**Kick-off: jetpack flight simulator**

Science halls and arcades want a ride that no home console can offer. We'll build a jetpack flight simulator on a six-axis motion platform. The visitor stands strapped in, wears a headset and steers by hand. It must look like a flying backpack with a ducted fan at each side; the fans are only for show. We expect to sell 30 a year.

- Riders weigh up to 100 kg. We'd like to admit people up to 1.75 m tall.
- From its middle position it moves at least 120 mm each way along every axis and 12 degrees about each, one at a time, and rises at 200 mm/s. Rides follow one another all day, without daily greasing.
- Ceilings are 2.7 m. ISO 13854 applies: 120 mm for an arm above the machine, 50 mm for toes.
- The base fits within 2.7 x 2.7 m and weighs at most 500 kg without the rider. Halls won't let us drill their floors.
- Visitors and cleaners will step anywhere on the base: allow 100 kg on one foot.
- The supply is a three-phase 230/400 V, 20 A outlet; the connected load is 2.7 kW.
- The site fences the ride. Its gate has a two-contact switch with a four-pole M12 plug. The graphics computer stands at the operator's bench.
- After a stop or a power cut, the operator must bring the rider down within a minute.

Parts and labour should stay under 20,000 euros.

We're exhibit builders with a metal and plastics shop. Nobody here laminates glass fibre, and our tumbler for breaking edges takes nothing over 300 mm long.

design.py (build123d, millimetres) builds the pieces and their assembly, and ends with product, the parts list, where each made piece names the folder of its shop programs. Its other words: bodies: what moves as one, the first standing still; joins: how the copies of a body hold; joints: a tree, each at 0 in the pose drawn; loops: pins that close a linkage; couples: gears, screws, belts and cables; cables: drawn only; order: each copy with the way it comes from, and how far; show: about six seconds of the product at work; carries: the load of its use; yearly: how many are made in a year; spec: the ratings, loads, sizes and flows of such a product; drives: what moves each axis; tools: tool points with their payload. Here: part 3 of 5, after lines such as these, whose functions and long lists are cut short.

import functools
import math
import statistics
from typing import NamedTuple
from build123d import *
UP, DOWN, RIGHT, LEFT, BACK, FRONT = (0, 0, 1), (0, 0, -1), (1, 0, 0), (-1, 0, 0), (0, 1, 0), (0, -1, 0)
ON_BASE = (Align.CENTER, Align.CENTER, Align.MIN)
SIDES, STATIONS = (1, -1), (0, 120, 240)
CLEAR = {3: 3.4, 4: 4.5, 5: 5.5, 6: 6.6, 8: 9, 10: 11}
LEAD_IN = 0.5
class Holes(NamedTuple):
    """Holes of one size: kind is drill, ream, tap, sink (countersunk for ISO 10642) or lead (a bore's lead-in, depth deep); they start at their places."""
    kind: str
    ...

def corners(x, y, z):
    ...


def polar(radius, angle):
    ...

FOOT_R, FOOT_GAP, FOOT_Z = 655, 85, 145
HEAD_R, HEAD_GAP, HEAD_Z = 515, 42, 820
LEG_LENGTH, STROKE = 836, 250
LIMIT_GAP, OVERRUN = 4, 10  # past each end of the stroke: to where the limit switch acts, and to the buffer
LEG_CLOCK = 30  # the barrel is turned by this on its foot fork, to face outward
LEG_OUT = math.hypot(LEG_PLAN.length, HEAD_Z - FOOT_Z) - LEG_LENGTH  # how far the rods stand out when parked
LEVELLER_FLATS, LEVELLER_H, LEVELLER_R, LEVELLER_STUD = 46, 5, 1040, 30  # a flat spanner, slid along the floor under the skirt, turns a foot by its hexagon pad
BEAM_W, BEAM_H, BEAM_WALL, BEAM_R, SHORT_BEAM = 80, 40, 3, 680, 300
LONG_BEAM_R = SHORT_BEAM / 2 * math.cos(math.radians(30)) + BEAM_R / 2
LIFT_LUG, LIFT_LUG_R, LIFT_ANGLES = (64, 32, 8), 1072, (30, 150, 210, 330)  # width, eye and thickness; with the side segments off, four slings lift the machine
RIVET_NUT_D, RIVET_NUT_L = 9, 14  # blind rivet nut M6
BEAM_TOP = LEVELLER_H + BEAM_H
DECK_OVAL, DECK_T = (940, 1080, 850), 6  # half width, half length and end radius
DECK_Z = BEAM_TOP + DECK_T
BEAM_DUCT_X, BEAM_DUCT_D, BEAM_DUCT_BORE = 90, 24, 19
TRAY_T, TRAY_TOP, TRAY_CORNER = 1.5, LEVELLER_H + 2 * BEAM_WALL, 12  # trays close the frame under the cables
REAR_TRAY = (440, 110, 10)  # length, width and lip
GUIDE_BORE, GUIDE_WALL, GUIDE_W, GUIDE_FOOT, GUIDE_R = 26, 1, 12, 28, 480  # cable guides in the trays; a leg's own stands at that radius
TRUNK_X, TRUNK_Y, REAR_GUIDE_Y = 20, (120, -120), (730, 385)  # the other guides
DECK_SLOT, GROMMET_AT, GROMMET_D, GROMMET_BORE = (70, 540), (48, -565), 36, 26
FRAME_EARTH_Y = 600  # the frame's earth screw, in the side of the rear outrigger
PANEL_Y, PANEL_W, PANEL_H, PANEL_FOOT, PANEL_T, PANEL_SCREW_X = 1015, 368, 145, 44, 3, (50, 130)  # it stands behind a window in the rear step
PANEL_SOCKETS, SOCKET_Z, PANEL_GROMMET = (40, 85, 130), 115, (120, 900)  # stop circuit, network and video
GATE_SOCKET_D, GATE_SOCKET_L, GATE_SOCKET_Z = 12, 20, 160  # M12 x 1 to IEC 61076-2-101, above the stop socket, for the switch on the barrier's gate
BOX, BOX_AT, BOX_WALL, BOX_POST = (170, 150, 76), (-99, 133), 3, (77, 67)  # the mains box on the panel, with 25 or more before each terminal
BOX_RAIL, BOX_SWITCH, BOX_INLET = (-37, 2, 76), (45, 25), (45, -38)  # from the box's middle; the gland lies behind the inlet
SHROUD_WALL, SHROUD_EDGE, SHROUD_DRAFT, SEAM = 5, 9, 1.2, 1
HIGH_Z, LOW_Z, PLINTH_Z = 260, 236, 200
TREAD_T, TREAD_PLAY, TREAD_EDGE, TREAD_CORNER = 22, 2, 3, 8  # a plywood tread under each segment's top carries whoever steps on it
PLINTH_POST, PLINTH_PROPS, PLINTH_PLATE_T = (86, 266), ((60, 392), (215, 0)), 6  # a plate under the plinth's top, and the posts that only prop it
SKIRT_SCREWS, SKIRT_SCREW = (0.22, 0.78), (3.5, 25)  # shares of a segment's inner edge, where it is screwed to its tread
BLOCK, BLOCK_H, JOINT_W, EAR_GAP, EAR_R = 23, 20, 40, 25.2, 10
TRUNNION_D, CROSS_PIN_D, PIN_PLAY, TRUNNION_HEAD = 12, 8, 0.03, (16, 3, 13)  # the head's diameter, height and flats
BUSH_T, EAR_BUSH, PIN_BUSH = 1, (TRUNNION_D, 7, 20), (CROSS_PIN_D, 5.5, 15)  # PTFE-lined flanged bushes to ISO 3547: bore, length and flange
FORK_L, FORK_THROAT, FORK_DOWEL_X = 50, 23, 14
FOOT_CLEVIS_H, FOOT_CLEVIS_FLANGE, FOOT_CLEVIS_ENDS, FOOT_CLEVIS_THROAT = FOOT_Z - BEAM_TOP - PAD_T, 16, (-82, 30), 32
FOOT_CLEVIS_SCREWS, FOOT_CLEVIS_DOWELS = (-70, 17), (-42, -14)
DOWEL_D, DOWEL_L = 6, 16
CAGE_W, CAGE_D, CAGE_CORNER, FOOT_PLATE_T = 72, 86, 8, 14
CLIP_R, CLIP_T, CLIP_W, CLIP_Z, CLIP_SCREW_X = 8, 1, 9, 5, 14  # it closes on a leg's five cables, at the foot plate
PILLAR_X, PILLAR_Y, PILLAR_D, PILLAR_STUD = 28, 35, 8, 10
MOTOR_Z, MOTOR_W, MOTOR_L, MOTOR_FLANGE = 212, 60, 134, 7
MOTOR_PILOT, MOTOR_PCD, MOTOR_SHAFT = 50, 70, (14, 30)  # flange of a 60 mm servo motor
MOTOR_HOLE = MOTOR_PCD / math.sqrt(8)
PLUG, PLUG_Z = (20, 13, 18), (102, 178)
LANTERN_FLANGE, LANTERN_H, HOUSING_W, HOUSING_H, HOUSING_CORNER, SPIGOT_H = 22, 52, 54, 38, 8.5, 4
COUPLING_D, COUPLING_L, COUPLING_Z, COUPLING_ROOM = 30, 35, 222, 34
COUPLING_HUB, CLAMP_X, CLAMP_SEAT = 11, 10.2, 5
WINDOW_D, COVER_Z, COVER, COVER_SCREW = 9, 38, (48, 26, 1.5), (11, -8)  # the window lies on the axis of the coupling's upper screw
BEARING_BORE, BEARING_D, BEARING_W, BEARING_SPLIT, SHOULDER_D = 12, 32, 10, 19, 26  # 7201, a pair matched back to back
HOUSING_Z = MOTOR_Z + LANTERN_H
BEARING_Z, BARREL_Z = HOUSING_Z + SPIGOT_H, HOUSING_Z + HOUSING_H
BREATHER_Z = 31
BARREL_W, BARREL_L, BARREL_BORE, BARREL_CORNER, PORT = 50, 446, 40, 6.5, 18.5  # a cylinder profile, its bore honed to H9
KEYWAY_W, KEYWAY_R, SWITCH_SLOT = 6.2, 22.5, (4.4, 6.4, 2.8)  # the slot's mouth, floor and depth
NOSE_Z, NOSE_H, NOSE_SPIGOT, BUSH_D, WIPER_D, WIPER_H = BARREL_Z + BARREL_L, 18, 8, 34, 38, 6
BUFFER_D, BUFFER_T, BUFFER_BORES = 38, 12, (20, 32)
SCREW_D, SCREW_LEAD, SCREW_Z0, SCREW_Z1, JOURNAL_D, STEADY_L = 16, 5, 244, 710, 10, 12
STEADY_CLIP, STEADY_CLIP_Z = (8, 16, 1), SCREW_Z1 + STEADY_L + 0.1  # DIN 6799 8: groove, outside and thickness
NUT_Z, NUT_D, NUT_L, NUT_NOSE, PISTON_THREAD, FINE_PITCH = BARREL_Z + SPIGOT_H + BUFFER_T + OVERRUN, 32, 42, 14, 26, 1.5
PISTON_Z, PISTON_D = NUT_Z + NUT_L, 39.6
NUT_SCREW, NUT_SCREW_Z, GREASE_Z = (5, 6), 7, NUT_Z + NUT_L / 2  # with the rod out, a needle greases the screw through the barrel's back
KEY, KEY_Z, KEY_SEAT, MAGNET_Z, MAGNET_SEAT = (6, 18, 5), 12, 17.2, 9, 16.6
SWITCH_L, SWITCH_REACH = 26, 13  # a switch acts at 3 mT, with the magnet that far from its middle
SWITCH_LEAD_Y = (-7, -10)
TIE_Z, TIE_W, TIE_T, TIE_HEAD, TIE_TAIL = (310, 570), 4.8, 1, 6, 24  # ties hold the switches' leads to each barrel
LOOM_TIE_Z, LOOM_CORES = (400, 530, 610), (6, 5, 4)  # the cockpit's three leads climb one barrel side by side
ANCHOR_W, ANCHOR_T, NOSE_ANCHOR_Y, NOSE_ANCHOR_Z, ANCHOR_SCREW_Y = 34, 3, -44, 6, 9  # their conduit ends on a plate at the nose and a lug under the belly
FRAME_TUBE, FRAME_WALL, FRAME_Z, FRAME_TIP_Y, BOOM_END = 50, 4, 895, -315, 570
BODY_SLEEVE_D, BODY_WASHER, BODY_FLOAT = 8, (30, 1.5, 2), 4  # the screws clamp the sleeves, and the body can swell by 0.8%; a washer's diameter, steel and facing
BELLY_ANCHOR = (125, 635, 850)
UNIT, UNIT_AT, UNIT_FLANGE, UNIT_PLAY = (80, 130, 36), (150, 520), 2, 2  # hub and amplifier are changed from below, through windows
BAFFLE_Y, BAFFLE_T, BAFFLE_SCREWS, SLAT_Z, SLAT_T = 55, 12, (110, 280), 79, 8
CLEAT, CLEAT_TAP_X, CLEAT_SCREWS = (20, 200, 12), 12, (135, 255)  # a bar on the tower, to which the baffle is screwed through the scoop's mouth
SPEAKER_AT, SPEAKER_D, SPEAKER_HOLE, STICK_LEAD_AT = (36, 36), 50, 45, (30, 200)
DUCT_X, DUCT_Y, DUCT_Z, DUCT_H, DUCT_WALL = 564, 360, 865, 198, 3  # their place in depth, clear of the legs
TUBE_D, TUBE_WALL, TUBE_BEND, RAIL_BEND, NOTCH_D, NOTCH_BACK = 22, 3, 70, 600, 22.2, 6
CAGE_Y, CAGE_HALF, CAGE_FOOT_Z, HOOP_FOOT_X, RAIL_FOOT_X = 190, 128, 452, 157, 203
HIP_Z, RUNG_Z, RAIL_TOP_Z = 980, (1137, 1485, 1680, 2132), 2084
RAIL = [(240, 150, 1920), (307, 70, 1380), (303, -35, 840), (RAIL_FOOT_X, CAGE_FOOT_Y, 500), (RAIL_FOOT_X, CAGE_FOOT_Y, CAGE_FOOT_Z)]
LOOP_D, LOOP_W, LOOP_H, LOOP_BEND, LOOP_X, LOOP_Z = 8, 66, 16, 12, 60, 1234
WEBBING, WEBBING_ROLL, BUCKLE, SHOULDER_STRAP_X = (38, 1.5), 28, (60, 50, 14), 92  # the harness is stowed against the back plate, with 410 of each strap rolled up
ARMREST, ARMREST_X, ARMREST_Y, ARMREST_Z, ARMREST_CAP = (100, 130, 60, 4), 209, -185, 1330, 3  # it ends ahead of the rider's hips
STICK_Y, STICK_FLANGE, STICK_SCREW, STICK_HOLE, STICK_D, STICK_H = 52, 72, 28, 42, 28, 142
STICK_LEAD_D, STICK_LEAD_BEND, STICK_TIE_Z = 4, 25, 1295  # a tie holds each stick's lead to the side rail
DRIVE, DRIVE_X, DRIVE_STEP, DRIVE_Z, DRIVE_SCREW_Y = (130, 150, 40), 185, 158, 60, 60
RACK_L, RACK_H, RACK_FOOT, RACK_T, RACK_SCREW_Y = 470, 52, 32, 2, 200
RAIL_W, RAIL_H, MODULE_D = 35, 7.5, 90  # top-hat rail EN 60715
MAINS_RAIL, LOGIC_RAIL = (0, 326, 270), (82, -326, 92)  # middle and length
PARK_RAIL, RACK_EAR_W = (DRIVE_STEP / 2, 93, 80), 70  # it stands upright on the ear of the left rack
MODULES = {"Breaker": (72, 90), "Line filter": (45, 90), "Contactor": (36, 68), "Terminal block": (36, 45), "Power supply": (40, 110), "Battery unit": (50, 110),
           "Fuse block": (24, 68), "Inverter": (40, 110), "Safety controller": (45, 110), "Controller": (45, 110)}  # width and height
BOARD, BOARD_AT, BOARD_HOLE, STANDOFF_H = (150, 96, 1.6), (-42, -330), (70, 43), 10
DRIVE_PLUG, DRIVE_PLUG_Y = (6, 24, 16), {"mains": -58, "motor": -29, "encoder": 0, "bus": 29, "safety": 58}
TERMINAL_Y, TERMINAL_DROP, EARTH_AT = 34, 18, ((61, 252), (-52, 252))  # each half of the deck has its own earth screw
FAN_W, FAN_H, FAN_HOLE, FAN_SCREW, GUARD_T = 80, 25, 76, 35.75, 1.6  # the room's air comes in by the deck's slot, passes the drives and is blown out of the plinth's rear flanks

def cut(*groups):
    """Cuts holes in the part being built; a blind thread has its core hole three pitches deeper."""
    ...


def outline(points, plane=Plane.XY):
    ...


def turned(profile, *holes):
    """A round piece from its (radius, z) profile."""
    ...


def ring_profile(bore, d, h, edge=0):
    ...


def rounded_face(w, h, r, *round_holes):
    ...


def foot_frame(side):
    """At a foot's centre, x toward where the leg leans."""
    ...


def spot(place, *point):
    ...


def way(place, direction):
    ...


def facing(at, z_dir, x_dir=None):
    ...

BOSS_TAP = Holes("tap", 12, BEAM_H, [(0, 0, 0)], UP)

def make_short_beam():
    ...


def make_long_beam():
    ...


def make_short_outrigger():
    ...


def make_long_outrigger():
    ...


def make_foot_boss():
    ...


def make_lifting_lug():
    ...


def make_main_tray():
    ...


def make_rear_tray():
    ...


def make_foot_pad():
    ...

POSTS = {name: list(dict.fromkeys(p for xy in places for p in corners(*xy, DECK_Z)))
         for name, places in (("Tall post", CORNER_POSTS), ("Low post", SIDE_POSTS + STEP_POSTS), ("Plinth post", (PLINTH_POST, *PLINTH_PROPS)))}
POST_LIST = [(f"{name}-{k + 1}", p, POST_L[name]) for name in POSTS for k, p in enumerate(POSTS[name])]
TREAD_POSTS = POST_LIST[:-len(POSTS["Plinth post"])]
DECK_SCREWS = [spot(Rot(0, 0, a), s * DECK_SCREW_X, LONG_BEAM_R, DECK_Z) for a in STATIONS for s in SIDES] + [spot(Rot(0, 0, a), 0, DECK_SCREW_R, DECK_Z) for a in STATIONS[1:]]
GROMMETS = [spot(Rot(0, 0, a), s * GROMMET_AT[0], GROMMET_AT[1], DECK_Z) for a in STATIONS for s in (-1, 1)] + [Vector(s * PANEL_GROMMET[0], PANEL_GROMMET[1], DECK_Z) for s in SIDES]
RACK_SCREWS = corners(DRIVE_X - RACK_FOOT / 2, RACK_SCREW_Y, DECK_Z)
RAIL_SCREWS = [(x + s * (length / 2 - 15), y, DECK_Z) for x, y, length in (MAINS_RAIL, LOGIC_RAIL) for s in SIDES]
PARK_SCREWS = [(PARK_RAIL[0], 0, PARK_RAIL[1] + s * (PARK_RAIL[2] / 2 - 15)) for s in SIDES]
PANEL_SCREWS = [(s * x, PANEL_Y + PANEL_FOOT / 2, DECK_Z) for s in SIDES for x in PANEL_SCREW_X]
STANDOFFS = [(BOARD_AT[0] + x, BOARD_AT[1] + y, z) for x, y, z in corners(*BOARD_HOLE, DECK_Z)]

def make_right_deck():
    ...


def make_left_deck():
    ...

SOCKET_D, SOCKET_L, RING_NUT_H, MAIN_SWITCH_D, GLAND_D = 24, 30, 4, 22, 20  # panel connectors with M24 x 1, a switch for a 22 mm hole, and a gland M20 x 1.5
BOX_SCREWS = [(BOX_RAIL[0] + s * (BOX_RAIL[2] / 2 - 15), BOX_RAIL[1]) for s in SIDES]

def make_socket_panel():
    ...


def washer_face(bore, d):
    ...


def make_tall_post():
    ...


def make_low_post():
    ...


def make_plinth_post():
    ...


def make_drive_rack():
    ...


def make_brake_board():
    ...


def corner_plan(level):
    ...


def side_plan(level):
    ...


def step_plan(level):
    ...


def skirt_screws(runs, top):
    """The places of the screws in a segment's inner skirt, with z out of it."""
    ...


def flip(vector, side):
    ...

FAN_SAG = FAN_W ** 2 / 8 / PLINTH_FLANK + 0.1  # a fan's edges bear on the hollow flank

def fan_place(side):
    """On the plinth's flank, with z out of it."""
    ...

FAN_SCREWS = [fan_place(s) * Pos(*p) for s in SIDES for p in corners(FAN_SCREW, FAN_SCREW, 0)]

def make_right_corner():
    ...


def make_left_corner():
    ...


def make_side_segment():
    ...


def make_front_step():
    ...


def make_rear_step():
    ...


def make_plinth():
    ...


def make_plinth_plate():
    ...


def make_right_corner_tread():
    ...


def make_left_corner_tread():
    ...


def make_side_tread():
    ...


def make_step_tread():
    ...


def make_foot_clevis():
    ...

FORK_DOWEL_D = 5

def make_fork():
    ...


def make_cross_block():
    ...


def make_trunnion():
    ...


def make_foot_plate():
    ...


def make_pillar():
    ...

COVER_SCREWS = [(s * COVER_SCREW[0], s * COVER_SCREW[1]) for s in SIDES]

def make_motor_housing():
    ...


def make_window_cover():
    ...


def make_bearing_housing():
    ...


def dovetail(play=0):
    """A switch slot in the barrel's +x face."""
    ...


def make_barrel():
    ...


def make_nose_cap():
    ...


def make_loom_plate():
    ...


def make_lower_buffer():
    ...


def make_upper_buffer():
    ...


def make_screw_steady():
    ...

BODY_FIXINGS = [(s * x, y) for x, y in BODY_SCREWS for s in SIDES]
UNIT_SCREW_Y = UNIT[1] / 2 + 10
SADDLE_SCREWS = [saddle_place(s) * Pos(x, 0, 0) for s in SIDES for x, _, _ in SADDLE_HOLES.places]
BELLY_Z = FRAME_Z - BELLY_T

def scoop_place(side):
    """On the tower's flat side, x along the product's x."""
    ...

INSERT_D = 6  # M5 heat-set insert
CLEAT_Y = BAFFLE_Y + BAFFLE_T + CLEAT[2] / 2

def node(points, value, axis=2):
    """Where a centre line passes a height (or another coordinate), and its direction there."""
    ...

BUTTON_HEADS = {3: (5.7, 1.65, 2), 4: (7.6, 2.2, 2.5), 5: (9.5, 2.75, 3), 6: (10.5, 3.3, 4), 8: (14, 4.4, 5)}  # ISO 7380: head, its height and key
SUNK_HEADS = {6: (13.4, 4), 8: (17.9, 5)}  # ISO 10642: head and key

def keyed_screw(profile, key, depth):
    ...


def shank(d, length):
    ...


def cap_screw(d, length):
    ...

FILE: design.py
def button_screw(d, length):
    head, high, key = BUTTON_HEADS[d]
    return keyed_screw([*shank(d, length), (d / 2, 0), (head / 2, 0), (head / 2, 0.15 * high), (0.42 * head, 0.55 * high), (0.26 * head, high), (0, high)], key, high / 2)


def sunk_screw(d, length):
    head, key = SUNK_HEADS[d]
    return keyed_screw([*shank(d, length), (d / 2, (d - head) / 2), (head / 2, 0), (0, 0)], key, 0.4 * d)


def set_screw(d, length):
    return keyed_screw([*shank(d, length), (d / 2, 0), (0, 0)], d / 2, d / 2)


def tapping_screw(d, length):
    return keyed_screw([(0, -length), (0.4, -length), (d / 2, 0.8 * d - length), (d / 2, 0), (3.3, 0), (3.3, 1.7), (2.2, 2.9), (0, 2.9)], 2, 1.5)


def shoulder_screw(d, length, thread, stud, head, high):
    """ISO 7379, with a shoulder ground to f9."""
    r = d / 2 - 0.015
    return keyed_screw([*shank(thread, length + stud), (thread / 2, -length), (r, -length), (r, 0), (head / 2, 0), (head / 2, high - LEAD_IN), (head / 2 - LEAD_IN, high), (0, high)], d / 2, high / 2)


def nut(d, flats, high, collar=0):
    edge = min(flats * 0.08, high / 4)
    with BuildPart() as part:
        with BuildSketch():
            RegularPolygon(flats / 2, 6, major_radius=False)
        extrude(amount=high)
        revolve(outline([(0, 0), (flats / 2, 0), (flats * 0.6, edge), (flats * 0.6, high - edge), (flats / 2, high), (0, high)], Plane.XZ), Axis.Z, mode=Mode.INTERSECT)
        if collar:
            Cylinder(0.45 * flats, collar, align=ON_BASE)
        Cylinder(d / 2, 3 * high + collar, mode=Mode.SUBTRACT)
    return part.part


def dowel(d):
    return turned([(0, 0), (0.4 * d, 0), (d / 2, 0.1 * d), (d / 2, DOWEL_L - 0.1 * d), (0.4 * d, DOWEL_L), (0, DOWEL_L)])


def ring(bore, d, h):
    return turned(ring_profile(bore, d, h))

def flanged_bush(bore, length, flange):
    """Its flange lies under z = 0."""
    r = bore / 2
    return turned([(r, -BUSH_T), (flange / 2, -BUSH_T), (flange / 2, 0), (r + BUSH_T, 0), (r + BUSH_T, length - BUSH_T - LEAD_IN), (r + BUSH_T - LEAD_IN / 2, length - BUSH_T), (r, length - BUSH_T)])


def make_insert():
    return turned([(2.5, 0), (2.5, -5), (INSERT_D / 2, -5), (INSERT_D / 2, 0)])


def make_motor_case():
    with BuildPart() as part:
        with BuildSketch():
            RectangleRounded(MOTOR_W, MOTOR_W, 4)
        extrude(amount=-MOTOR_L)
        with Locations(*corners(MOTOR_W / 2, MOTOR_W / 2, -MOTOR_FLANGE - MOTOR_L / 2)):
            Box(20, 20, MOTOR_L, mode=Mode.SUBTRACT)
        Cylinder(MOTOR_PILOT / 2 - 0.02, 3, align=ON_BASE)
        cut(Holes("drill", CLEAR[4], MOTOR_FLANGE, corners(MOTOR_HOLE, MOTOR_HOLE, 0)), Holes("drill", MOTOR_SHAFT[0] + 0.1, MOTOR_L - 10, [(0, 0, 3)]))
    return part.part


def make_motor_rotor():
    return turned([(0, 14 - MOTOR_L), (MOTOR_SHAFT[0] / 2, 14 - MOTOR_L), (MOTOR_SHAFT[0] / 2, MOTOR_SHAFT[1] - LEAD_IN), (MOTOR_SHAFT[0] / 2 - LEAD_IN, MOTOR_SHAFT[1]), (0, MOTOR_SHAFT[1])])


def block(w, d, h, edge=1):
    with BuildPart() as part:
        Box(w, d, h, align=ON_BASE)
        chamfer(part.edges().group_by(Axis.Z)[-1], edge)
    return part.part


CLAMP_SCREWS = [(CLAMP_X, -CLAMP_SEAT, z) for z in (COUPLING_HUB / 2, COUPLING_L - COUPLING_HUB / 2)]
CLAMP_TAPS = Holes("tap", 3, 12, [(x, 0.5, z) for x, _, z in CLAMP_SCREWS], BACK)


def make_coupling():
    """Two slit hubs and the flexing part between them."""
    seat, r, hub, top = MOTOR_Z + MOTOR_SHAFT[1] - COUPLING_Z, COUPLING_D / 2, COUPLING_HUB, COUPLING_L
    with BuildPart() as part:
        revolve(outline([(MOTOR_SHAFT[0] / 2, 0), (r, 0), (r, hub), (r - 3, hub), (r - 3, top - hub), (r, top - hub), (r, top), (JOURNAL_D / 2, top), (JOURNAL_D / 2, seat), (MOTOR_SHAFT[0] / 2, seat)], Plane.XZ), Axis.Z)
        with Locations(*[(r, 0, z) for _, _, z in CLAMP_SCREWS]):
            Box(COUPLING_D, 1, hub, mode=Mode.SUBTRACT)
        cut(CLAMP_TAPS, Holes("drill", CLEAR[3], CLAMP_SEAT, CLAMP_SCREWS, BACK), Holes("drill", 5.8, r, CLAMP_SCREWS, FRONT))
    return part.part


LOCKNUT_H, COLLAR_Z = 6, BEARING_Z + 2 * BEARING_W


def make_ball_screw():
    j, b, s, groove, z = JOURNAL_D / 2, BEARING_BORE / 2, SCREW_D / 2, STEADY_CLIP[0] / 2, STEADY_CLIP_Z
    tip, wide, end = j - 0.01, STEADY_CLIP[2] + 0.05, STEADY_CLIP_Z + 4
    return turned([(0, SCREW_Z0), (j - LEAD_IN, SCREW_Z0), (j, SCREW_Z0 + LEAD_IN), (j, COUPLING_Z + COUPLING_L + 1), (b, COUPLING_Z + COUPLING_L + 2), (b, COLLAR_Z), (s + 1, COLLAR_Z), (s + 1, COLLAR_Z + 6),
                   (s, COLLAR_Z + 6), (s, SCREW_Z1), (tip, SCREW_Z1), (tip, z), (groove, z), (groove, z + wide), (tip, z + wide), (tip, end - LEAD_IN), (tip - LEAD_IN, end), (0, end)])


def make_steady_clip():
    groove, outside, thickness = STEADY_CLIP
    with BuildPart() as part:
        with BuildSketch():
            add(washer_face(groove, outside))
            Rectangle(outside, groove - 1, align=(Align.MIN, Align.CENTER), mode=Mode.SUBTRACT)
        extrude(amount=thickness)
    return part.part


def make_ball_nut():
    r = SCREW_D / 2 + 0.03
    return turned([(r, 0), (NUT_D / 2, 0), (NUT_D / 2, NUT_L), (PISTON_THREAD / 2, NUT_L), (PISTON_THREAD / 2, NUT_L + NUT_NOSE), (r, NUT_L + NUT_NOSE)])


SWITCH_SCREW, SWITCH_OUT = (2.5, 6), 4
SWITCH_TAP = Holes("tap", SWITCH_SCREW[0], SWITCH_OUT + SWITCH_SLOT[2], [(BARREL_W / 2 + SWITCH_OUT, 0, SWITCH_L / 4)], LEFT)


def make_stroke_switch():
    with BuildPart() as part:
        extrude(outline(dovetail(0.03)), SWITCH_L / 2, both=True)
        with Locations((BARREL_W / 2 + SWITCH_OUT / 2, 0, 0)):
            Box(SWITCH_OUT, SWITCH_SLOT[0] - 0.06, SWITCH_L)
        cut(SWITCH_TAP)
    return part.part


def make_breather():
    return turned([(1, -5), (2.5, -5), (2.5, 0), (4, 0), (4, 4), (3, 4), (2, 13), (0, 13), (0, 10), (1, 10)])


def make_levelling_foot():
    with BuildPart() as part:
        with BuildSketch():
            RegularPolygon(LEVELLER_FLATS / 2, 6, major_radius=False)
        extrude(amount=LEVELLER_H)
        Cylinder(BOSS_TAP.d / 2, LEVELLER_H + LEVELLER_STUD, align=ON_BASE)
    return part.part


def make_fan():
    hub, vanes = FAN_W / 4, 7
    with BuildPart() as part:
        extrude(rounded_face(FAN_W, FAN_W, 4, (FAN_HOLE, [(0, 0)]), (CLEAR[4], [p[:2] for p in corners(FAN_SCREW, FAN_SCREW, 0)])), FAN_H)
        with Locations((0, 0, FAN_H / 2)):
            Cylinder(hub, FAN_H - 4)
            with PolarLocations((hub + FAN_HOLE / 2) / 2, vanes):
                Box(FAN_HOLE / 2 - hub + 2, 1.2, FAN_H - 8, rotation=(20, 0, 0))
    return part.part


def make_fan_guard():
    """Wire rings on a cross, with an eye at each screw."""
    with BuildPart() as part:
        with BuildSketch():
            for d in range(FAN_HOLE, 20, -13):
                add(washer_face(d - 2 * GUARD_T, d))
            with PolarLocations(0, 2, 45, 180):
                SlotCenterToCenter(FAN_SCREW * math.sqrt(8), GUARD_T)
            with GridLocations(2 * FAN_SCREW, 2 * FAN_SCREW, 2, 2):
                Circle(CLEAR[4] / 2 + GUARD_T)
                Circle(CLEAR[4] / 2, mode=Mode.SUBTRACT)
        extrude(amount=GUARD_T)
    return part.part


def cable_tie(leads, tail=0):
    """Drawn tight round a barrel and the leads on its +x face: their height, and from y to y."""
    (high, y0, y1), x, flat = leads, BARREL_W / 2, BARREL_W / 2 - BARREL_CORNER
    with BuildPart() as part:
        with BuildSketch():
            with Locations((x, flat)):
                Rectangle(TIE_HEAD, TIE_HEAD, align=(Align.MIN, Align.CENTER))
                Rectangle(TIE_HEAD + tail, TIE_T, align=(Align.MIN, Align.CENTER))
            for t, mode in ((TIE_T, Mode.ADD), (0, Mode.SUBTRACT)):
                RectangleRounded(BARREL_W + 2 * t, BARREL_W + 2 * t, BARREL_CORNER + t, mode=mode)
                Polygon((0, 0), (x + t, -flat), (x + t + high, y0), (x + t + high, y1), (x + t, flat), align=None, mode=mode)
        extrude(amount=TIE_W / 2, both=True)
    return part.part


def make_stick_tie():
    """Drawn tight round a side rail and the lead on its +x side, with its head toward +y."""
    r = TUBE_D / 2
    with BuildPart() as part:
        with BuildSketch():
            with Locations((0, r + TIE_T / 2)):
                Rectangle(TIE_HEAD, TIE_HEAD, align=(Align.CENTER, Align.MIN))
            for t, mode in ((TIE_T, Mode.ADD), (0, Mode.SUBTRACT)):
                Circle(r + t, mode=mode)
                x, y = r + t + STICK_LEAD_D, (STICK_LEAD_D + t) / 2
                Polygon((0, 0), polar(r + t, -45), (x, -y), (x, y), polar(r + t, 45), align=None, mode=mode)
        extrude(amount=TIE_W / 2, both=True)
    return part.part


def make_cable_guide():
    """A ring along y that opens to take the cables, on a self-adhesive foot."""
    r = GUIDE_BORE / 2 + GUIDE_WALL
    with BuildPart() as part:
        with Locations((0, 0, -r)):
            Box(GUIDE_FOOT, GUIDE_FOOT, GUIDE_WALL, align=ON_BASE)
            Box(r, GUIDE_W, r, align=ON_BASE)
        Cylinder(r, GUIDE_W, rotation=(90, 0, 0))
        Cylinder(GUIDE_BORE / 2 - 0.1, GUIDE_W, rotation=(90, 0, 0), mode=Mode.SUBTRACT)
    return part.part


def make_body_washer():
    d, steel, sponge = BODY_WASHER
    return turned([(CLEAR[5] / 2, 0), (BODY_SLEEVE_D / 2, 0), (BODY_SLEEVE_D / 2, -sponge), (d / 2, -sponge), (d / 2, steel), (CLEAR[5] / 2, steel)])


def grommet(hole, bore, wall):
    r, lip = hole / 2, hole / 2 + 2
    return turned([(bore / 2, 2), (lip, 2), (lip, 0), (r, 0), (r, -wall), (r + 1, -wall), (r, -wall - 2), (bore / 2, -wall - 2)])


LUG_T, LUG_REACH, LUG_H = 0.8, 9, 9


def make_earth_lug():
    with BuildPart() as part:
        with BuildSketch():
            with Locations((-LUG_REACH / 2, 0)):
                SlotCenterToCenter(LUG_REACH, 9)
            Circle(CLEAR[5] / 2, mode=Mode.SUBTRACT)
        extrude(amount=LUG_T)
        with Locations((-LUG_REACH, 0, 0)):
            Cylinder(2.2, LUG_H, align=ON_BASE)
    return part.part


def make_cable_clip():
    """A loop along z, with its tab on the plane y = 0."""
    with BuildPart() as part:
        with BuildSketch():
            Rectangle(CLIP_SCREW_X + 6, CLIP_T, align=(Align.MIN, Align.MAX))
            with Locations((0, -CLIP_R)):
                Circle(CLIP_R)
                Circle(CLIP_R - CLIP_T, mode=Mode.SUBTRACT)
        extrude(amount=CLIP_W / 2, both=True)
        cut(Holes("drill", CLEAR[4], CLIP_T, [(CLIP_SCREW_X, 0, 0)], FRONT))
    return part.part


def panel_socket(d, length):
    return turned([(0, -length), (d / 2, -length), (d / 2, 0), (d / 2 + 3, 0), (d / 2 + 3, 3), (d / 2 - 3, 3), (d / 2 - 3, -6), (0, -6)])


BOX_TAPS = Holes("tap", 4, 12, corners(*BOX_POST, BOX[2]), DOWN, True)
MAIN_SWITCH, HANDLE_THREAD = (44, 44, 50), 8


def make_mains_box():
    w, h, deep = BOX
    with BuildPart() as part:
        extrude(rounded_face(w, h, 6), deep)
        with BuildSketch(Plane.XY.offset(BOX_WALL)):
            Rectangle(w - 2 * BOX_WALL, h - 2 * BOX_WALL)
            with Locations(*corners(BOX_POST[0] + 1, BOX_POST[1] + 1, 0)):
                RectangleRounded(12, 12, 3, mode=Mode.SUBTRACT)
        extrude(amount=deep, mode=Mode.SUBTRACT)
        cut(BOX_TAPS, Holes("drill", CLEAR[5], BOX_WALL, BOX_SCREWS, UP), Holes("drill", GLAND_D + 0.5, BOX_WALL, [BOX_INLET], UP))
    return part.part


def make_box_lid():
    """The breaker's nose stands out of it, under a clear flap that isn't drawn"""
    with BuildPart() as part:
        with BuildSketch():
            add(rounded_face(*BOX[:2], 6, (CLEAR[4], corners(*BOX_POST, 0)), (MAIN_SWITCH_D + 0.5, [BOX_SWITCH]), (SOCKET_D + 0.5, [BOX_INLET])))
            with Locations(BOX_RAIL[:2]):
                Rectangle(MODULES["Breaker"][0] + 0.6, MODULE_D / 2 + 0.6, mode=Mode.SUBTRACT)
        extrude(amount=BOX_WALL)
    return part.part


def make_main_switch():
    with BuildPart() as part:
        Box(*MAIN_SWITCH, align=(Align.CENTER, Align.CENTER, Align.MAX))
        Cylinder(MAIN_SWITCH_D / 2, BOX_WALL + HANDLE_THREAD, align=ON_BASE)
    return part.part


def make_switch_handle():
    with BuildPart() as part:
        Cylinder(MAIN_SWITCH[0] / 2, HANDLE_THREAD + 6, align=ON_BASE)
        extrude(rounded_face(10, MAIN_SWITCH[0] - 4, 3), HANDLE_THREAD + 22)
        Cylinder(MAIN_SWITCH_D / 2, HANDLE_THREAD + 1, align=ON_BASE, mode=Mode.SUBTRACT)
    return part.part


GLAND_BORE, GLAND_L, GLAND_STUD = 13, 22, 11


def make_gland():
    r = GLAND_D / 2
    return turned([(GLAND_BORE / 2, -GLAND_STUD), (r, -GLAND_STUD), (r, 0), (r + 2, 0), (r + 2, GLAND_L - 4), (r - 1, GLAND_L), (GLAND_BORE / 2, GLAND_L)])


STOP_PLUG_THREAD, STOP_PLUG_L = SOCKET_D - 6, 50
PENDANT, PENDANT_AT, PENDANT_STEP = (72, 160, 62), (PANEL_SOCKETS[0], 1400), 48  # on a lead of 6 m: in use it stands on the operator's bench


def make_stop_plug():
    r = STOP_PLUG_THREAD / 2
    return turned([(0, -8), (r, -8), (r, 0), (r + 3, 0), (r + 3, 16), (r + 1, 16), (r + 1, STOP_PLUG_L - 14), (5, STOP_PLUG_L), (0, STOP_PLUG_L)])


def make_pendant():
    """With the collars of its reset button and of its key switch."""
    with BuildPart() as part:
        extrude(rounded_face(*PENDANT[:2], 8), PENDANT[2])
        chamfer(part.edges().group_by(Axis.Z)[-1], 3)
        with Locations(*[(0, y, PENDANT[2]) for y in (0, -PENDANT_STEP)]):
            Cylinder(14, 10, align=ON_BASE)
        with Locations((0, -PENDANT_STEP, PENDANT[2])):
            Box(3, 20, 30, align=ON_BASE)
    return part.part


def make_stop_button():
    return turned([(0, 0), (15, 0), (15, 12), (10, 12), (10, 20), (20, 20), (20, 27), (12, 32), (0, 33)])


DRIVE_TAPS = Holes("tap", 4, 10, [(0, s * DRIVE_SCREW_Y, DRIVE[2] / 2) for s in SIDES], LEFT)


def make_servo_drive():
    """It lies on its side, with its heat sink at x = 0 and its plugs toward -x."""
    with BuildPart() as part:
        with Locations((-DRIVE[0] / 2, 0, 0)):
            Box(*DRIVE, align=ON_BASE)
        with Locations((-DRIVE[0] / 2, 0, DRIVE[2])):
            with GridLocations(12, 0, 8, 1):
                Box(5, DRIVE[1] - 20, 8, mode=Mode.SUBTRACT)
        with Locations(*[(-DRIVE[0] - DRIVE_PLUG[0] / 2, y, DRIVE[2] / 2) for y in DRIVE_PLUG_Y.values()]):
            Box(*DRIVE_PLUG)
        cut(DRIVE_TAPS)
    return part.part


def din_rail(length):
    w, h = RAIL_W / 2, RAIL_H
    right = [(13.5, 0), (13.5, h - 1), (w, h - 1), (w, h), (12.5, h), (12.5, 1)]
    with BuildPart() as part:
        extrude(outline(right + [(-y, z) for y, z in right[::-1]], Plane.YZ), length / 2, both=True)
        cut(Holes("drill", CLEAR[5], 1, [(s * (length / 2 - 15), 0, 1) for s in SIDES]))
    return part.part


def module(name):
    """A unit that clips on the rail, with its terminals on the two shoulders."""
    (width, high), w, half = MODULES[name], RAIL_W / 2, MODULE_D / 2
    right = [(w, RAIL_H), (w, RAIL_H - 1), (w - 2, RAIL_H - 1), (w - 2, 3), (half, 3), (half, high - TERMINAL_DROP), (half / 2, high - TERMINAL_DROP), (half / 2, high)]
    with BuildPart() as part:
        extrude(outline(right + [(-y, z) for y, z in right[::-1]], Plane.YZ), width / 2, both=True)
    return part.part


def make_standoff():
    return turned([(0, -DECK_T), (1.5, -DECK_T), (1.5, 0), (2.75, 0), (2.75, STANDOFF_H), (1.5, STANDOFF_H), (1.5, STANDOFF_H - 7), (0, STANDOFF_H - 7)])


def make_cockpit_unit():
    with BuildPart() as part:
        Box(*UNIT, align=ON_BASE)
        Box(UNIT[0] / 2, 2 * UNIT_SCREW_Y + 12, UNIT_FLANGE, align=ON_BASE)
        cut(Holes("drill", CLEAR[4], UNIT_FLANGE, [(0, s * UNIT_SCREW_Y, 0) for s in SIDES], UP))
    return part.part


def make_speaker():
    r = SPEAKER_HOLE / 2 - 0.2
    return turned([(0, -26), (15, -26), (15, -14), (r, -8), (r, 0), (SPEAKER_D / 2, 0), (SPEAKER_D / 2, 2), (r - 2, 2), (8, -5), (0, -2)])


STICK_PIVOT, STICK_BALL, STICK_TILT = 8, 12, 15
STICK_BOOT = [(30, 0), (30, 4), (29, 8), (24, 8), (23, 11), (18, 11), (17, 14), (0, 14)]


def make_stick_base():
    with BuildPart() as part:
        extrude(rounded_face(STICK_FLANGE, STICK_FLANGE, 8), 4)
        revolve(outline([(0, -40), (STICK_HOLE / 2 - 1, -40), (STICK_HOLE / 2 - 1, 0), *STICK_BOOT], Plane.XZ), Axis.Z)
        with Locations((0, 0, STICK_PIVOT)):
            Sphere(STICK_BALL + 0.05, mode=Mode.SUBTRACT)
        cut(Holes("drill", CLEAR[4], 4, corners(STICK_SCREW, STICK_SCREW, 4)))
    return part.part


TRIGGER = (16, 42, 6)
THUMB_STOP, THUMB_WELL, THUMB_STOP_AT = (16, 6), (18, 10), (0, 2, STICK_H - STICK_PIVOT)  # a button sunk in a well in each grip's top, where no hand bears


def make_stick_grip():
    with BuildPart() as part:
        Sphere(STICK_BALL)
        Cylinder(6, 22, align=ON_BASE)
        for z, w, d, y in ((18, STICK_D, STICK_D + 4, 0), (55, STICK_D, STICK_D + 10, 0), (88, STICK_D - 2, STICK_D + 6, 0), (STICK_H - STICK_PIVOT, STICK_D, STICK_D + 12, -3)):
            with BuildSketch(Plane.XY.offset(z)):
                with Locations((0, y)):
                    RectangleRounded(w, d, 9)
        loft()
        with Locations((0, -STICK_D / 2 - 2, STICK_H - STICK_PIVOT - 2 - TRIGGER[1] / 2)):
            Box(TRIGGER[0], 20, TRIGGER[1], align=(Align.CENTER, Align.MAX, Align.CENTER), mode=Mode.SUBTRACT)
        cut(Holes("drill", *THUMB_WELL, [THUMB_STOP_AT]))
    return part.part


def make_thumb_stop():
    r, high = THUMB_STOP[0] / 2, THUMB_STOP[1]
    return turned([(0, 0), (r, 0), (r, high - 2), (r - 2, high), (0, high)])


# The belt's halves are threaded round the two side loops and back through their slides. The shoulder straps hang on the rung over the back plate, and are hooked to the upper loops for a ride
BELT_Y, BELT_EYE_X = -TUBE_D / 2 - WEBBING[1], CAGE_HALF + TUBE_D / 2 + LOOP_H  # the belt's back face, from the plane of the rungs
HOOK_T, HOOK_W, HOOK_DROP = 4, 8, 30
SHOULDER_STRAP_L = RUNG_Z[1] - HOOK_DROP - LOOP_Z - WEBBING[0] / 2


def make_hip_belt():
    t, eye = WEBBING[1], LOOP_D / 2
    back = [(BUCKLE[0] / 2, BELT_Y), (CAGE_HALF + eye, BELT_Y), (BELT_EYE_X, t / 2 - eye)]
    with BuildPart() as part:
        with BuildSketch():
            add(outline([(x, y - t) for x, y in back] + back[::-1]))
            with Locations(((BUCKLE[0] + WEBBING_ROLL) / 2 + 8, BELT_Y - (t + WEBBING_ROLL) / 2)):
                Circle(WEBBING_ROLL / 2)
            with Locations((BELT_EYE_X, 0)):
                Circle(eye + t)
                Circle(eye, mode=Mode.SUBTRACT)
        extrude(amount=WEBBING[0] / 2, both=True)
    return part.part


def make_shoulder_strap():
    with BuildPart() as part:
        with BuildSketch(Plane.YZ):
            Rectangle(WEBBING[1], SHOULDER_STRAP_L, align=(Align.MAX, Align.MIN))
            with Locations((-(WEBBING[1] + WEBBING_ROLL) / 2, WEBBING_ROLL)):
                Circle(WEBBING_ROLL / 2)
        extrude(amount=WEBBING[0] / 2, both=True)
    return part.part


def make_strap_hook():
    """About the rung's axis; its gate isn't drawn"""
    with BuildPart() as part:
        with BuildSketch(Plane.YZ):
            add(washer_face(TUBE_D, TUBE_D + 2 * HOOK_T))
            split(bisect_by=Plane.XZ, keep=Keep.BOTTOM)
            with Locations((-TUBE_D / 2, 0)):
                Rectangle(HOOK_T, HOOK_DROP, align=Align.MAX)
        extrude(amount=HOOK_W / 2, both=True)
        with Locations((0, -(TUBE_D + HOOK_T) / 2, -HOOK_DROP)):
            Box(WEBBING[0] + HOOK_T, HOOK_T, HOOK_W, align=ON_BASE)
    return part.part


# ================================================================ Places

class Leg:
    """The frames of one leg: side 1 is the right one of a station, seen from outside."""

    def __init__(self, number, station, side):
        self.number, self.side, self.station = number, side, Rot(0, 0, station)
        self.clevis = self.station * foot_frame(side)
        self.head_station = (station + 60 * side) % 360 // 120
        self.head_clevis = HEAD_STATIONS[self.head_station]
        self.foot, self.head = self.clevis.position, spot(self.head_clevis, -side * HEAD_GAP, 0, 0)
        self.axis = (self.head - self.foot).normalized()
        self.trunnions = way(self.clevis, BACK) * -side, way(self.head_clevis, FRONT)
        self.pins = [pin * math.copysign(1, pin.Z) for pin in (t.cross(self.axis).normalized() for t in self.trunnions)]
        self.foot_fork = facing(self.foot, self.axis, -self.pins[0])
        self.head_fork = facing(self.head, -self.axis, self.pins[1])
        self.blocks = [facing(at, pin.cross(t), pin) for at, pin, t in zip((self.foot, self.head), self.pins, self.trunnions)]
        self.barrel = self.foot_fork * Rot(0, 0, side * LEG_CLOCK - 90)
        self.outer = self.barrel * Rot(0, 0, 90 - 90 * side)
        self.rod = self.barrel * Pos(0, 0, LEG_OUT)
        self.ears = [facing(at + t * (s * EAR_GAP / 2), t * s) for at, t in zip((self.foot, self.head), self.trunnions) for s in SIDES]

    def own(self, name, each=1):
        """The names of this leg's copies of a piece."""
        return [f"{name}-{(self.number - 1) * each + k + 1}" for k in range(each)]


HEAD_STATIONS = [Rot(0, 0, a + 60) * Pos(0, -HEAD_R, HEAD_Z) for a in STATIONS]
LEGS = [Leg(2 * k + n + 1, a, side) for k, a in enumerate(STATIONS) for n, side in enumerate((-1, 1))]
LOOM_LEG = LEGS[3]
FLIP, UPRIGHT, HALF_TURN = Rot(180, 0, 0), Rot(90, 0, 0), Rot(0, 0, 180)
BEAM_Z = LEVELLER_H + BEAM_H / 2
SHORT_OUTRIGGERS, LONG_OUTRIGGERS = [[Rot(0, 0, a + turn) * Pos(LEVELLER_R, 0, 0) for a in STATIONS] for turn in (-90, 90)]
BOX_PLACE = facing((BOX_AT[0], PANEL_Y, BOX_AT[1]), BACK, LEFT)
BOX_LID, BOX_FLOOR, BOX_GLAND = BOX_PLACE * Pos(0, 0, BOX[2]), BOX_PLACE * Pos(0, 0, BOX_WALL), BOX_PLACE * Pos(*BOX_INLET, -PANEL_T) * FLIP
SOCKETS = [facing((x, PANEL_Y, SOCKET_Z), BACK) for x in PANEL_SOCKETS]
GATE_SOCKET = facing((PANEL_SOCKETS[0], PANEL_Y, GATE_SOCKET_Z), BACK)
ON_DECK = [Pos(0, 0, DECK_Z), Pos(0, 0, DECK_Z) * HALF_TURN]
FANS = [ON_DECK[0] * fan_place(s) * Pos(0, 0, -SHROUD_WALL - FAN_SAG - FAN_H) for s in SIDES]
CORNER_SCREWS = skirt_screws(corner_plan, HIGH_Z)
# Each segment of the shroud: its tread, and the places of its screws
SEGMENTS = {name: (board, [ON_DECK[k] * p for p in screws]) for k in (0, 1) for name, board, screws in (
    (f"Right corner-{k + 1}", f"Right corner tread-{k + 1}", CORNER_SCREWS),
    (f"Left corner-{k + 1}", f"Left corner tread-{k + 1}", [facing(flip(p.position, -1), flip(way(p, UP), -1)) for p in CORNER_SCREWS]),
    (f"Side segment-{k + 1}", f"Side tread-{k + 1}", skirt_screws(side_plan, LOW_Z)),
    (("Rear step-1", "Front step-1")[k], f"Step tread-{k + 1}", skirt_screws(step_plan, LOW_Z)))}
EARTH_LUGS = [Pos(x, y, DECK_Z) for x, y in EARTH_AT] + [facing((-BEAM_W / 2, FRAME_EARTH_Y, BEAM_Z), LEFT, BACK)]
GUIDES = [Rot(0, 0, a) * Pos(s * GROMMET_AT[0], -GUIDE_R, BEAM_Z) for a in STATIONS for s in SIDES] + [Pos(TRUNK_X, y, BEAM_Z) for y in TRUNK_Y] + [Pos(-TRUNK_X, TRUNK_Y[1], BEAM_Z)]
GUIDES += [Pos(s * BEAM_DUCT_X, y, BEAM_Z) for y in REAR_GUIDE_Y[::-1] for s in SIDES]
CLIPS = [leg.barrel * Pos(0, -CAGE_D / 2, FORK_L + CLIP_Z) for leg in LEGS]
CLIPS += [CLIPS[LOOM_LEG.number - 1] * Pos(2 * CLIP_SCREW_X, -CLIP_T) * Rot(0, 180, 0)]  # the cockpit's leads have their own, on the same screw
RACKS = [Pos(s * DRIVE_X, 0, DECK_Z) * Rot(0, 0, -90 * s) for s in SIDES]
PARK_PLACE = RACKS[1] * facing((PARK_RAIL[0], 0, PARK_RAIL[1]), FRONT, UP)
# The conduit's two fittings, with z along the conduit
ANCHORS = [LOOM_LEG.barrel * facing((BARREL_W / 2 + ANCHOR_T, NOSE_ANCHOR_Y, NOSE_Z + NOSE_ANCHOR_Z), RIGHT, UP), facing(BELLY_ANCHOR, BACK, RIGHT)]
BODY_SEATS = [Pos(x, y, FRAME_Z) * FLIP for x, y in BODY_FIXINGS] + [p * FLIP for p in SADDLE_SCREWS]
UNIT_Z = BELLY_Z - UNIT_FLANGE
DUCTS = [Pos(DUCT_X, DUCT_Y, 0), Pos(-DUCT_X, DUCT_Y, 0) * HALF_TURN]
ARMRESTS = [Pos(s * ARMREST_X, ARMREST_Y, ARMREST_Z) for s in SIDES]
STICKS = [place * Pos(0, STICK_Y, ARMREST[2] / 2) for place in ARMRESTS]
STICK_TIE_AT, DOWN_RAIL = node(RAIL, STICK_TIE_Z)
STICK_TIES = [facing(flip(STICK_TIE_AT, s), flip(DOWN_RAIL, s) * s, flip(DOWN_RAIL, s).cross(Vector(0, -s, 0))) for s in SIDES]
BAFFLES = [scoop_place(s) * Pos(0, BAFFLE_Y + BAFFLE_T / 2, 0) * Rot(0, 0, 90 - 90 * s) * UPRIGHT for s in SIDES]
CLEAT_SEATS = [facing(spot(scoop_place(s), 0, CLEAT_Y, z), way(scoop_place(s), (s, 0, 0))) for s in SIDES for z in CLEAT_SCREWS]
DRIVES = [Rot(0, 0, 90 - 90 * s) * Pos(DRIVE_X, s * k * DRIVE_STEP, DRIVE_Z) for s, k in ((-1, -1), (1, -1), (1, 0), (1, 1), (-1, 1), (-1, 0))]


def in_row(rail, names):
    """The places of units side by side about a rail's middle."""
    widths = [MODULES[name][0] for name in names]
    return [rail * Pos(sum(widths[:k]) + (w - sum(widths)) / 2, 0) for k, w in enumerate(widths)]


MAINS_ROW = ["Line filter", "Contactor", "Contactor", "Terminal block", "Power supply", "Battery unit", "Fuse block"]
LOGIC_ROW, PARK_ROW = ["Controller", "Safety controller"], ["Contactor", "Inverter"]
UNITS = list(zip(MAINS_ROW + LOGIC_ROW + PARK_ROW, in_row(Pos(*MAINS_RAIL[:2], DECK_Z), MAINS_ROW) + in_row(Pos(*LOGIC_RAIL[:2], DECK_Z), LOGIC_ROW) + in_row(PARK_PLACE, PARK_ROW)))
SWITCH_Z = [PISTON_Z + MAGNET_Z + end + s * (LIMIT_GAP + SWITCH_REACH) for end, s in ((0, -1), (STROKE, 1))]

if __name__ == "__main__":
    def copies(piece, places):
        return [place * piece for place in places]

    def on_legs(piece, frame, *places):
        return [getattr(leg, frame) * place * piece for leg in LEGS for place in places]

    def lifted(z):
        return Pos(0, 0, z)

    def at(points):
        return [Pos(*p) for p in points]

    def units(name):
        return copies(module(name), [place for unit, place in UNITS if unit == name])

    assembly = Compound(children=[
        *copies(make_short_beam(), [Rot(0, 0, a) * Pos(0, -BEAM_R, BEAM_Z) for a in STATIONS]),  # Short beam
        *copies(make_long_beam(), [Rot(0, 0, a + 180) * Pos(0, -LONG_BEAM_R, BEAM_Z) for a in STATIONS]),  # Long beam
        *copies(make_short_outrigger(), [p * lifted(BEAM_Z) for p in SHORT_OUTRIGGERS]),  # Short outrigger
        *copies(make_long_outrigger(), [p * lifted(BEAM_Z) for p in LONG_OUTRIGGERS]),  # Long outrigger
        *copies(make_foot_boss(), [p * lifted(LEVELLER_H) for p in SHORT_OUTRIGGERS + LONG_OUTRIGGERS]),  # Foot boss
        *copies(make_levelling_foot(), SHORT_OUTRIGGERS + LONG_OUTRIGGERS),  # Levelling foot
        *copies(make_foot_pad(), [Rot(0, 0, a) * Pos(0, -FOOT_R, BEAM_TOP) for a in STATIONS]),  # Foot pad
        *copies(make_lifting_lug(), [Rot(0, 0, a + 90) * Pos(0, LIFT_LUG[2] / 2 - LIFT_LUG_R, BEAM_TOP) * UPRIGHT for a in LIFT_ANGLES]),  # Lifting lug
        lifted(TRAY_TOP - TRAY_T) * make_main_tray(),  # Main tray-1

        *copies(make_rear_tray(), [Pos(s * (BEAM_W / 2 + REAR_TRAY[1]), LONG_BEAM_R + (BEAM_W + REAR_TRAY[0]) / 2, TRAY_TOP - TRAY_T) * Rot(0, 0, -90 * s) for s in SIDES]),  # Rear tray
        *copies(make_cable_guide(), GUIDES),  # Cable guide
        Pos(0, PANEL_Y, DECK_Z) * HALF_TURN * make_socket_panel(),  # Socket panel-1
        BOX_PLACE * make_mains_box(),  # Mains box-1
        BOX_FLOOR * Pos(*BOX_RAIL[:2]) * din_rail(BOX_RAIL[2]),  # Breaker rail-1
        *copies(button_screw(5, 8), [BOX_FLOOR * Pos(*p, 1) for p in BOX_SCREWS]),  # Box screw
        BOX_FLOOR * Pos(*BOX_RAIL[:2]) * module("Breaker"),  # Breaker-1
        BOX_GLAND * make_gland(),  # Gland-1
        BOX_FLOOR * Pos(*BOX_INLET) * nut(GLAND_D, 24, RING_NUT_H),  # Gland nut-1
        BOX_LID * make_box_lid(),  # Box lid-1
        *copies(button_screw(4, 12), [BOX_LID * p for p in at(corners(*BOX_POST, BOX_WALL))]),  # Lid screw
        BOX_LID * Pos(*BOX_SWITCH) * make_main_switch(),  # Main switch-1
        BOX_LID * Pos(*BOX_SWITCH, BOX_WALL) * make_switch_handle(),  # Switch handle-1
        BOX_LID * Pos(*BOX_INLET, BOX_WALL) * panel_socket(SOCKET_D, SOCKET_L),  # Mains inlet-1
        SOCKETS[0] * panel_socket(SOCKET_D, SOCKET_L),  # Stop socket-1
        SOCKETS[1] * panel_socket(SOCKET_D, SOCKET_L),  # Network socket-1
        SOCKETS[2] * panel_socket(SOCKET_D, SOCKET_L),  # Video socket-1
        *copies(nut(SOCKET_D, 28, RING_NUT_H), [p * lifted(-PANEL_T) * FLIP for p in SOCKETS] + [BOX_LID * Pos(*BOX_INLET) * FLIP]),  # Socket nut
        GATE_SOCKET * panel_socket(GATE_SOCKET_D, GATE_SOCKET_L),  # Gate socket-1
        GATE_SOCKET * lifted(-PANEL_T) * FLIP * nut(GATE_SOCKET_D, 15, RING_NUT_H),  # Gate socket nut-1
        SOCKETS[0] * lifted(3) * make_stop_plug(),  # Stop plug-1
        Pos(*PENDANT_AT) * make_pendant(),  # Pendant-1
        Pos(*PENDANT_AT) * Pos(0, PENDANT_STEP, PENDANT[2]) * make_stop_button(),  # Stop button-1
        lifted(BEAM_TOP) * make_right_deck(),  # Right deck-1
        lifted(BEAM_TOP) * make_left_deck(),  # Left deck-1
        *copies(ring(6, RIVET_NUT_D, RIVET_NUT_L), [p * lifted(-DECK_T) * FLIP for p in at(DECK_SCREWS)]),  # Rivet nut
        *copies(button_screw(6, 20), at(DECK_SCREWS)),  # Deck screw
        *copies(grommet(GROMMET_D, GROMMET_BORE, DECK_T), at(GROMMETS)),  # Grommet
        *copies(grommet(BEAM_DUCT_D, BEAM_DUCT_BORE, BEAM_WALL), [facing((s * BEAM_DUCT_X, LONG_BEAM_R + t * BEAM_W / 2, BEAM_Z), (0, t, 0)) for t in SIDES for s in SIDES]),  # Beam grommet
        *copies(make_tall_post(), at(POSTS["Tall post"])),  # Tall post
        *copies(make_low_post(), at(POSTS["Low post"])),  # Low post
        *copies(make_plinth_post(), at(POSTS["Plinth post"])),  # Plinth post
        lifted(PLINTH_Z - SHROUD_WALL - PLINTH_PLATE_T) * make_plinth_plate(),  # Plinth plate-1
        *copies(make_right_corner_tread(), ON_DECK),  # Right corner tread
        *copies(make_left_corner_tread(), ON_DECK),  # Left corner tread
        *copies(make_side_tread(), ON_DECK),  # Side tread
        *copies(make_step_tread(), ON_DECK),  # Step tread
        *copies(make_right_corner(), ON_DECK),  # Right corner
        *copies(make_left_corner(), ON_DECK),  # Left corner
        *copies(make_side_segment(), ON_DECK),  # Side segment
        lifted(DECK_Z) * HALF_TURN * make_front_step(),  # Front step-1
        lifted(DECK_Z) * make_rear_step(),  # Rear step-1
        *copies(tapping_screw(*SKIRT_SCREW), [p for _, places in SEGMENTS.values() for p in places]),  # Skirt screw
        lifted(DECK_Z) * make_plinth(),  # Plinth-1
        *copies(sunk_screw(6, 20), at(corners(*PLINTH_POST, PLINTH_Z))),  # Plinth screw
        *copies(sunk_screw(6, 16), [Pos(*p) * lifted(-DECK_T) * FLIP for _, p, _ in POST_LIST]),  # Post screw
        *copies(sunk_screw(6, 30), [Pos(*p) * lifted(length + TREAD_T) for _, p, length in TREAD_POSTS]),  # Tread screw
        *copies(make_earth_lug(), EARTH_LUGS),  # Earth lug
        *copies(ring(5.3, 10, LUG_T), [p * lifted(LUG_T) for p in EARTH_LUGS]),  # Earth washer
        *copies(button_screw(5, 8), [p * lifted(2 * LUG_T) for p in EARTH_LUGS]),  # Earth screw
        *copies(make_fan(), FANS),  # Fan
        *copies(make_fan_guard(), [ON_DECK[0] * fan_place(s) for s in SIDES]),  # Fan guard
        *copies(button_screw(4, 40), [ON_DECK[0] * p * lifted(GUARD_T) for p in FAN_SCREWS]),  # Fan screw
        *copies(nut(4, 7, 3.2, 5), [f * p * FLIP for f in FANS for p in at(corners(FAN_SCREW, FAN_SCREW, 0))]),  # Fan nut
        *copies(make_drive_rack(), RACKS),  # Drive rack
        *copies(button_screw(5, 8), [p * lifted(RACK_T) for p in at(RACK_SCREWS)] + [p * lifted(1) for p in at(RAIL_SCREWS)] + [p * lifted(PANEL_T) for p in at(PANEL_SCREWS)]),  # Rack screw
        *copies(make_servo_drive(), DRIVES),  # Servo drive
        *copies(button_screw(4, 10), [d * facing((RACK_T, y, z), RIGHT) for d in DRIVES for _, y, z in DRIVE_TAPS.places]),  # Drive screw
        Pos(*MAINS_RAIL[:2], DECK_Z) * din_rail(MAINS_RAIL[2]),  # Mains rail-1
        Pos(*LOGIC_RAIL[:2], DECK_Z) * din_rail(LOGIC_RAIL[2]),  # Logic rail-1
        PARK_PLACE * din_rail(PARK_RAIL[2]),  # Park rail-1
        *copies(button_screw(5, 12), [RACKS[1] * p * UPRIGHT * lifted(1) for p in at(PARK_SCREWS)]),  # Park rail screw
        *copies(nut(5, 8, 4.7, 6.2), [RACKS[1] * p * facing((0, RACK_T, 0), BACK) for p in at(PARK_SCREWS)]),  # Park rail nut
        *units("Inverter"),  # Inverter
        *units("Fuse block"),  # Fuse block
        *units("Battery unit"),  # Battery unit
        *units("Line filter"),  # Line filter
        *units("Power supply"),  # Power supply
        *units("Contactor"),  # Contactor
        *units("Terminal block"),  # Terminal block
        *units("Controller"),  # Controller
        *units("Safety controller"),  # Safety controller
        *copies(make_standoff(), at(STANDOFFS)),  # Standoff
        Pos(*BOARD_AT, DECK_Z + STANDOFF_H) * make_brake_board(),  # Brake board-1
        *copies(button_screw(3, 6), [p * lifted(STANDOFF_H + BOARD[2]) for p in at(STANDOFFS)]),  # Board screw
        *on_legs(make_foot_clevis(), "clevis", Location()),  # Foot clevis
        *on_legs(dowel(DOWEL_D), "clevis", *[Pos(x, 0, -FOOT_CLEVIS_H - DOWEL_L / 2) for x in FOOT_CLEVIS_DOWELS]),  # Foot dowel
        *on_legs(cap_screw(10, 30), "clevis", *[Pos(x, 0, FOOT_CLEVIS_FLANGE - FOOT_CLEVIS_H) for x in FOOT_CLEVIS_SCREWS]),  # Foot clevis screw
        *copies(make_cross_block(), [b for leg in LEGS for b in leg.blocks]),  # Cross block
        *copies(flanged_bush(*EAR_BUSH), [p for leg in LEGS for p in leg.ears]),  # Ear bush
        *copies(flanged_bush(*PIN_BUSH), [b * facing((s * BLOCK / 2, 0, 0), (-s, 0, 0)) for leg in LEGS for b in leg.blocks for s in SIDES]),  # Pin bush
        *copies(make_trunnion(), [b * UPRIGHT for leg in LEGS for b in leg.blocks]),  # Trunnion
        *copies(make_fork(), [f for leg in LEGS for f in (leg.foot_fork, leg.head_fork)]),  # Fork
        *copies(shoulder_screw(CROSS_PIN_D, JOINT_W, 6, 11, 13, 5.5), [b * facing((JOINT_W / 2, 0, 0), RIGHT) for leg in LEGS for b in leg.blocks]),  # Cross pin
        *copies(nut(6, 10, 5.2, 7), [b * facing((-JOINT_W / 2, 0, 0), LEFT) for leg in LEGS for b in leg.blocks]),  # Pin nut
        *on_legs(dowel(FORK_DOWEL_D), "foot_fork", Pos(FORK_DOWEL_X, 0, FORK_L - DOWEL_L / 2)),  # Fork dowel
        *on_legs(make_foot_plate(), "barrel", lifted(FORK_L)),  # Foot plate
        *on_legs(cap_screw(10, 30), "barrel", lifted(FORK_L + FOOT_PLATE_T)),  # Fork screw
        *copies(make_cable_clip(), CLIPS),  # Cable clip
        *copies(button_screw(4, 8), [CLIPS[-1 if leg is LOOM_LEG else k] * Pos(CLIP_SCREW_X, -CLIP_T) * UPRIGHT for k, leg in enumerate(LEGS)]),  # Clip screw
        *on_legs(make_pillar(), "barrel", *[p * FLIP for p in at(corners(PILLAR_X, PILLAR_Y, MOTOR_Z))]),  # Pillar
        *on_legs(cap_screw(5, 25), "barrel", *[p * FLIP for p in at(corners(PILLAR_X, PILLAR_Y, FORK_L))]),  # Pillar screw
        *on_legs(make_motor_case(), "barrel", lifted(MOTOR_Z)),  # Motor stator
        *on_legs(make_motor_rotor(), "barrel", lifted(MOTOR_Z)),  # Motor rotor
        *on_legs(block(PLUG[0], PLUG[2], PLUG[1]), "barrel", *[Pos(0, -MOTOR_W / 2, z) * UPRIGHT for z in PLUG_Z]),  # Motor plug
        *on_legs(cap_screw(4, 16), "barrel", *[p * FLIP for p in at(corners(MOTOR_HOLE, MOTOR_HOLE, MOTOR_Z - MOTOR_FLANGE))]),  # Motor screw
        *on_legs(make_coupling(), "barrel", lifted(COUPLING_Z)),  # Coupling
        *on_legs(cap_screw(3, 12), "barrel", *[lifted(COUPLING_Z) * p * UPRIGHT for p in at(CLAMP_SCREWS)]),  # Coupling screw
        *on_legs(make_motor_housing(), "barrel", lifted(MOTOR_Z)),  # Motor housing
        *on_legs(make_window_cover(), "barrel", Pos(0, -HOUSING_W / 2, MOTOR_Z + COVER_Z) * UPRIGHT),  # Window cover
        *on_legs(button_screw(3, 6), "barrel", *[Pos(x, -HOUSING_W / 2 - COVER[2], MOTOR_Z + COVER_Z + z) * UPRIGHT for x, z in COVER_SCREWS]),  # Cover screw
        *on_legs(cap_screw(5, 80), "barrel", *[p * FLIP for p in at(corners(PORT, PORT, MOTOR_Z + LANTERN_FLANGE))]),  # Barrel screw
        *on_legs(make_bearing_housing(), "outer", lifted(HOUSING_Z)),  # Bearing housing
        *on_legs(make_breather(), "outer", facing((HOUSING_W / 2, 0, HOUSING_Z + BREATHER_Z), RIGHT)),  # Breather
        *on_legs(ring(BEARING_SPLIT + 0.1, BEARING_D, BEARING_W), "barrel", lifted(BEARING_Z), lifted(BEARING_Z + BEARING_W)),  # Bearing outer ring
        *on_legs(ring(BEARING_BORE, BEARING_SPLIT, BEARING_W), "barrel", lifted(BEARING_Z), lifted(BEARING_Z + BEARING_W)),  # Bearing inner ring
        *on_legs(nut(BEARING_BORE, 18, LOCKNUT_H), "barrel", lifted(BEARING_Z - LOCKNUT_H)),  # Locknut
        *on_legs(make_ball_screw(), "barrel", Location()),  # Ball screw
        *on_legs(make_screw_steady(), "barrel", lifted(SCREW_Z1)),  # Screw steady
        *on_legs(make_steady_clip(), "barrel", lifted(STEADY_CLIP_Z)),  # Steady clip
        *on_legs(make_lower_buffer(), "barrel", lifted(BARREL_Z + SPIGOT_H)),  # Lower buffer
        *on_legs(make_barrel(), "barrel", lifted(BARREL_Z)),  # Barrel
        *on_legs(button_screw(5, 6), "barrel", facing((0, BARREL_W / 2, GREASE_Z), BACK)),  # Grease plug
        *copies(cable_tie((6, min(SWITCH_LEAD_Y) - 1.5, max(SWITCH_LEAD_Y) + 1.5), TIE_TAIL), [leg.barrel * lifted(z) * Rot(0, 90 - 90 * leg.side, 0) for leg in LEGS for z in TIE_Z]),  # Leg tie
        *copies(cable_tie((max(LOOM_CORES) + TIE_T, -sum(LOOM_CORES) / 2, sum(LOOM_CORES) / 2)), [LOOM_LEG.barrel * lifted(z) * Rot(0, 0, -90) for z in LOOM_TIE_Z]),  # Loom tie
        *copies(make_stick_tie(), STICK_TIES),  # Stick tie
        *on_legs(make_stroke_switch(), "outer", *map(lifted, SWITCH_Z)),  # Stroke switch
        *on_legs(set_screw(*SWITCH_SCREW), "outer", *[facing((BARREL_W / 2 - SWITCH_SLOT[2] + SWITCH_SCREW[1], 0, z + SWITCH_L / 4), RIGHT) for z in SWITCH_Z]),  # Switch screw
        *on_legs(make_upper_buffer(), "barrel", lifted(NOSE_Z - NOSE_SPIGOT - BUFFER_T)),  # Upper buffer
        *copies(make_nose_cap(), [leg.barrel * lifted(NOSE_Z) * Rot(0, 0, 0 if leg is LOOM_LEG else 90) for leg in LEGS]),  # Nose cap
        ANCHORS[0] * Pos(0, NOSE_ANCHOR_Y - PORT, -ANCHOR_T) * make_loom_plate(),  # Loom plate-1
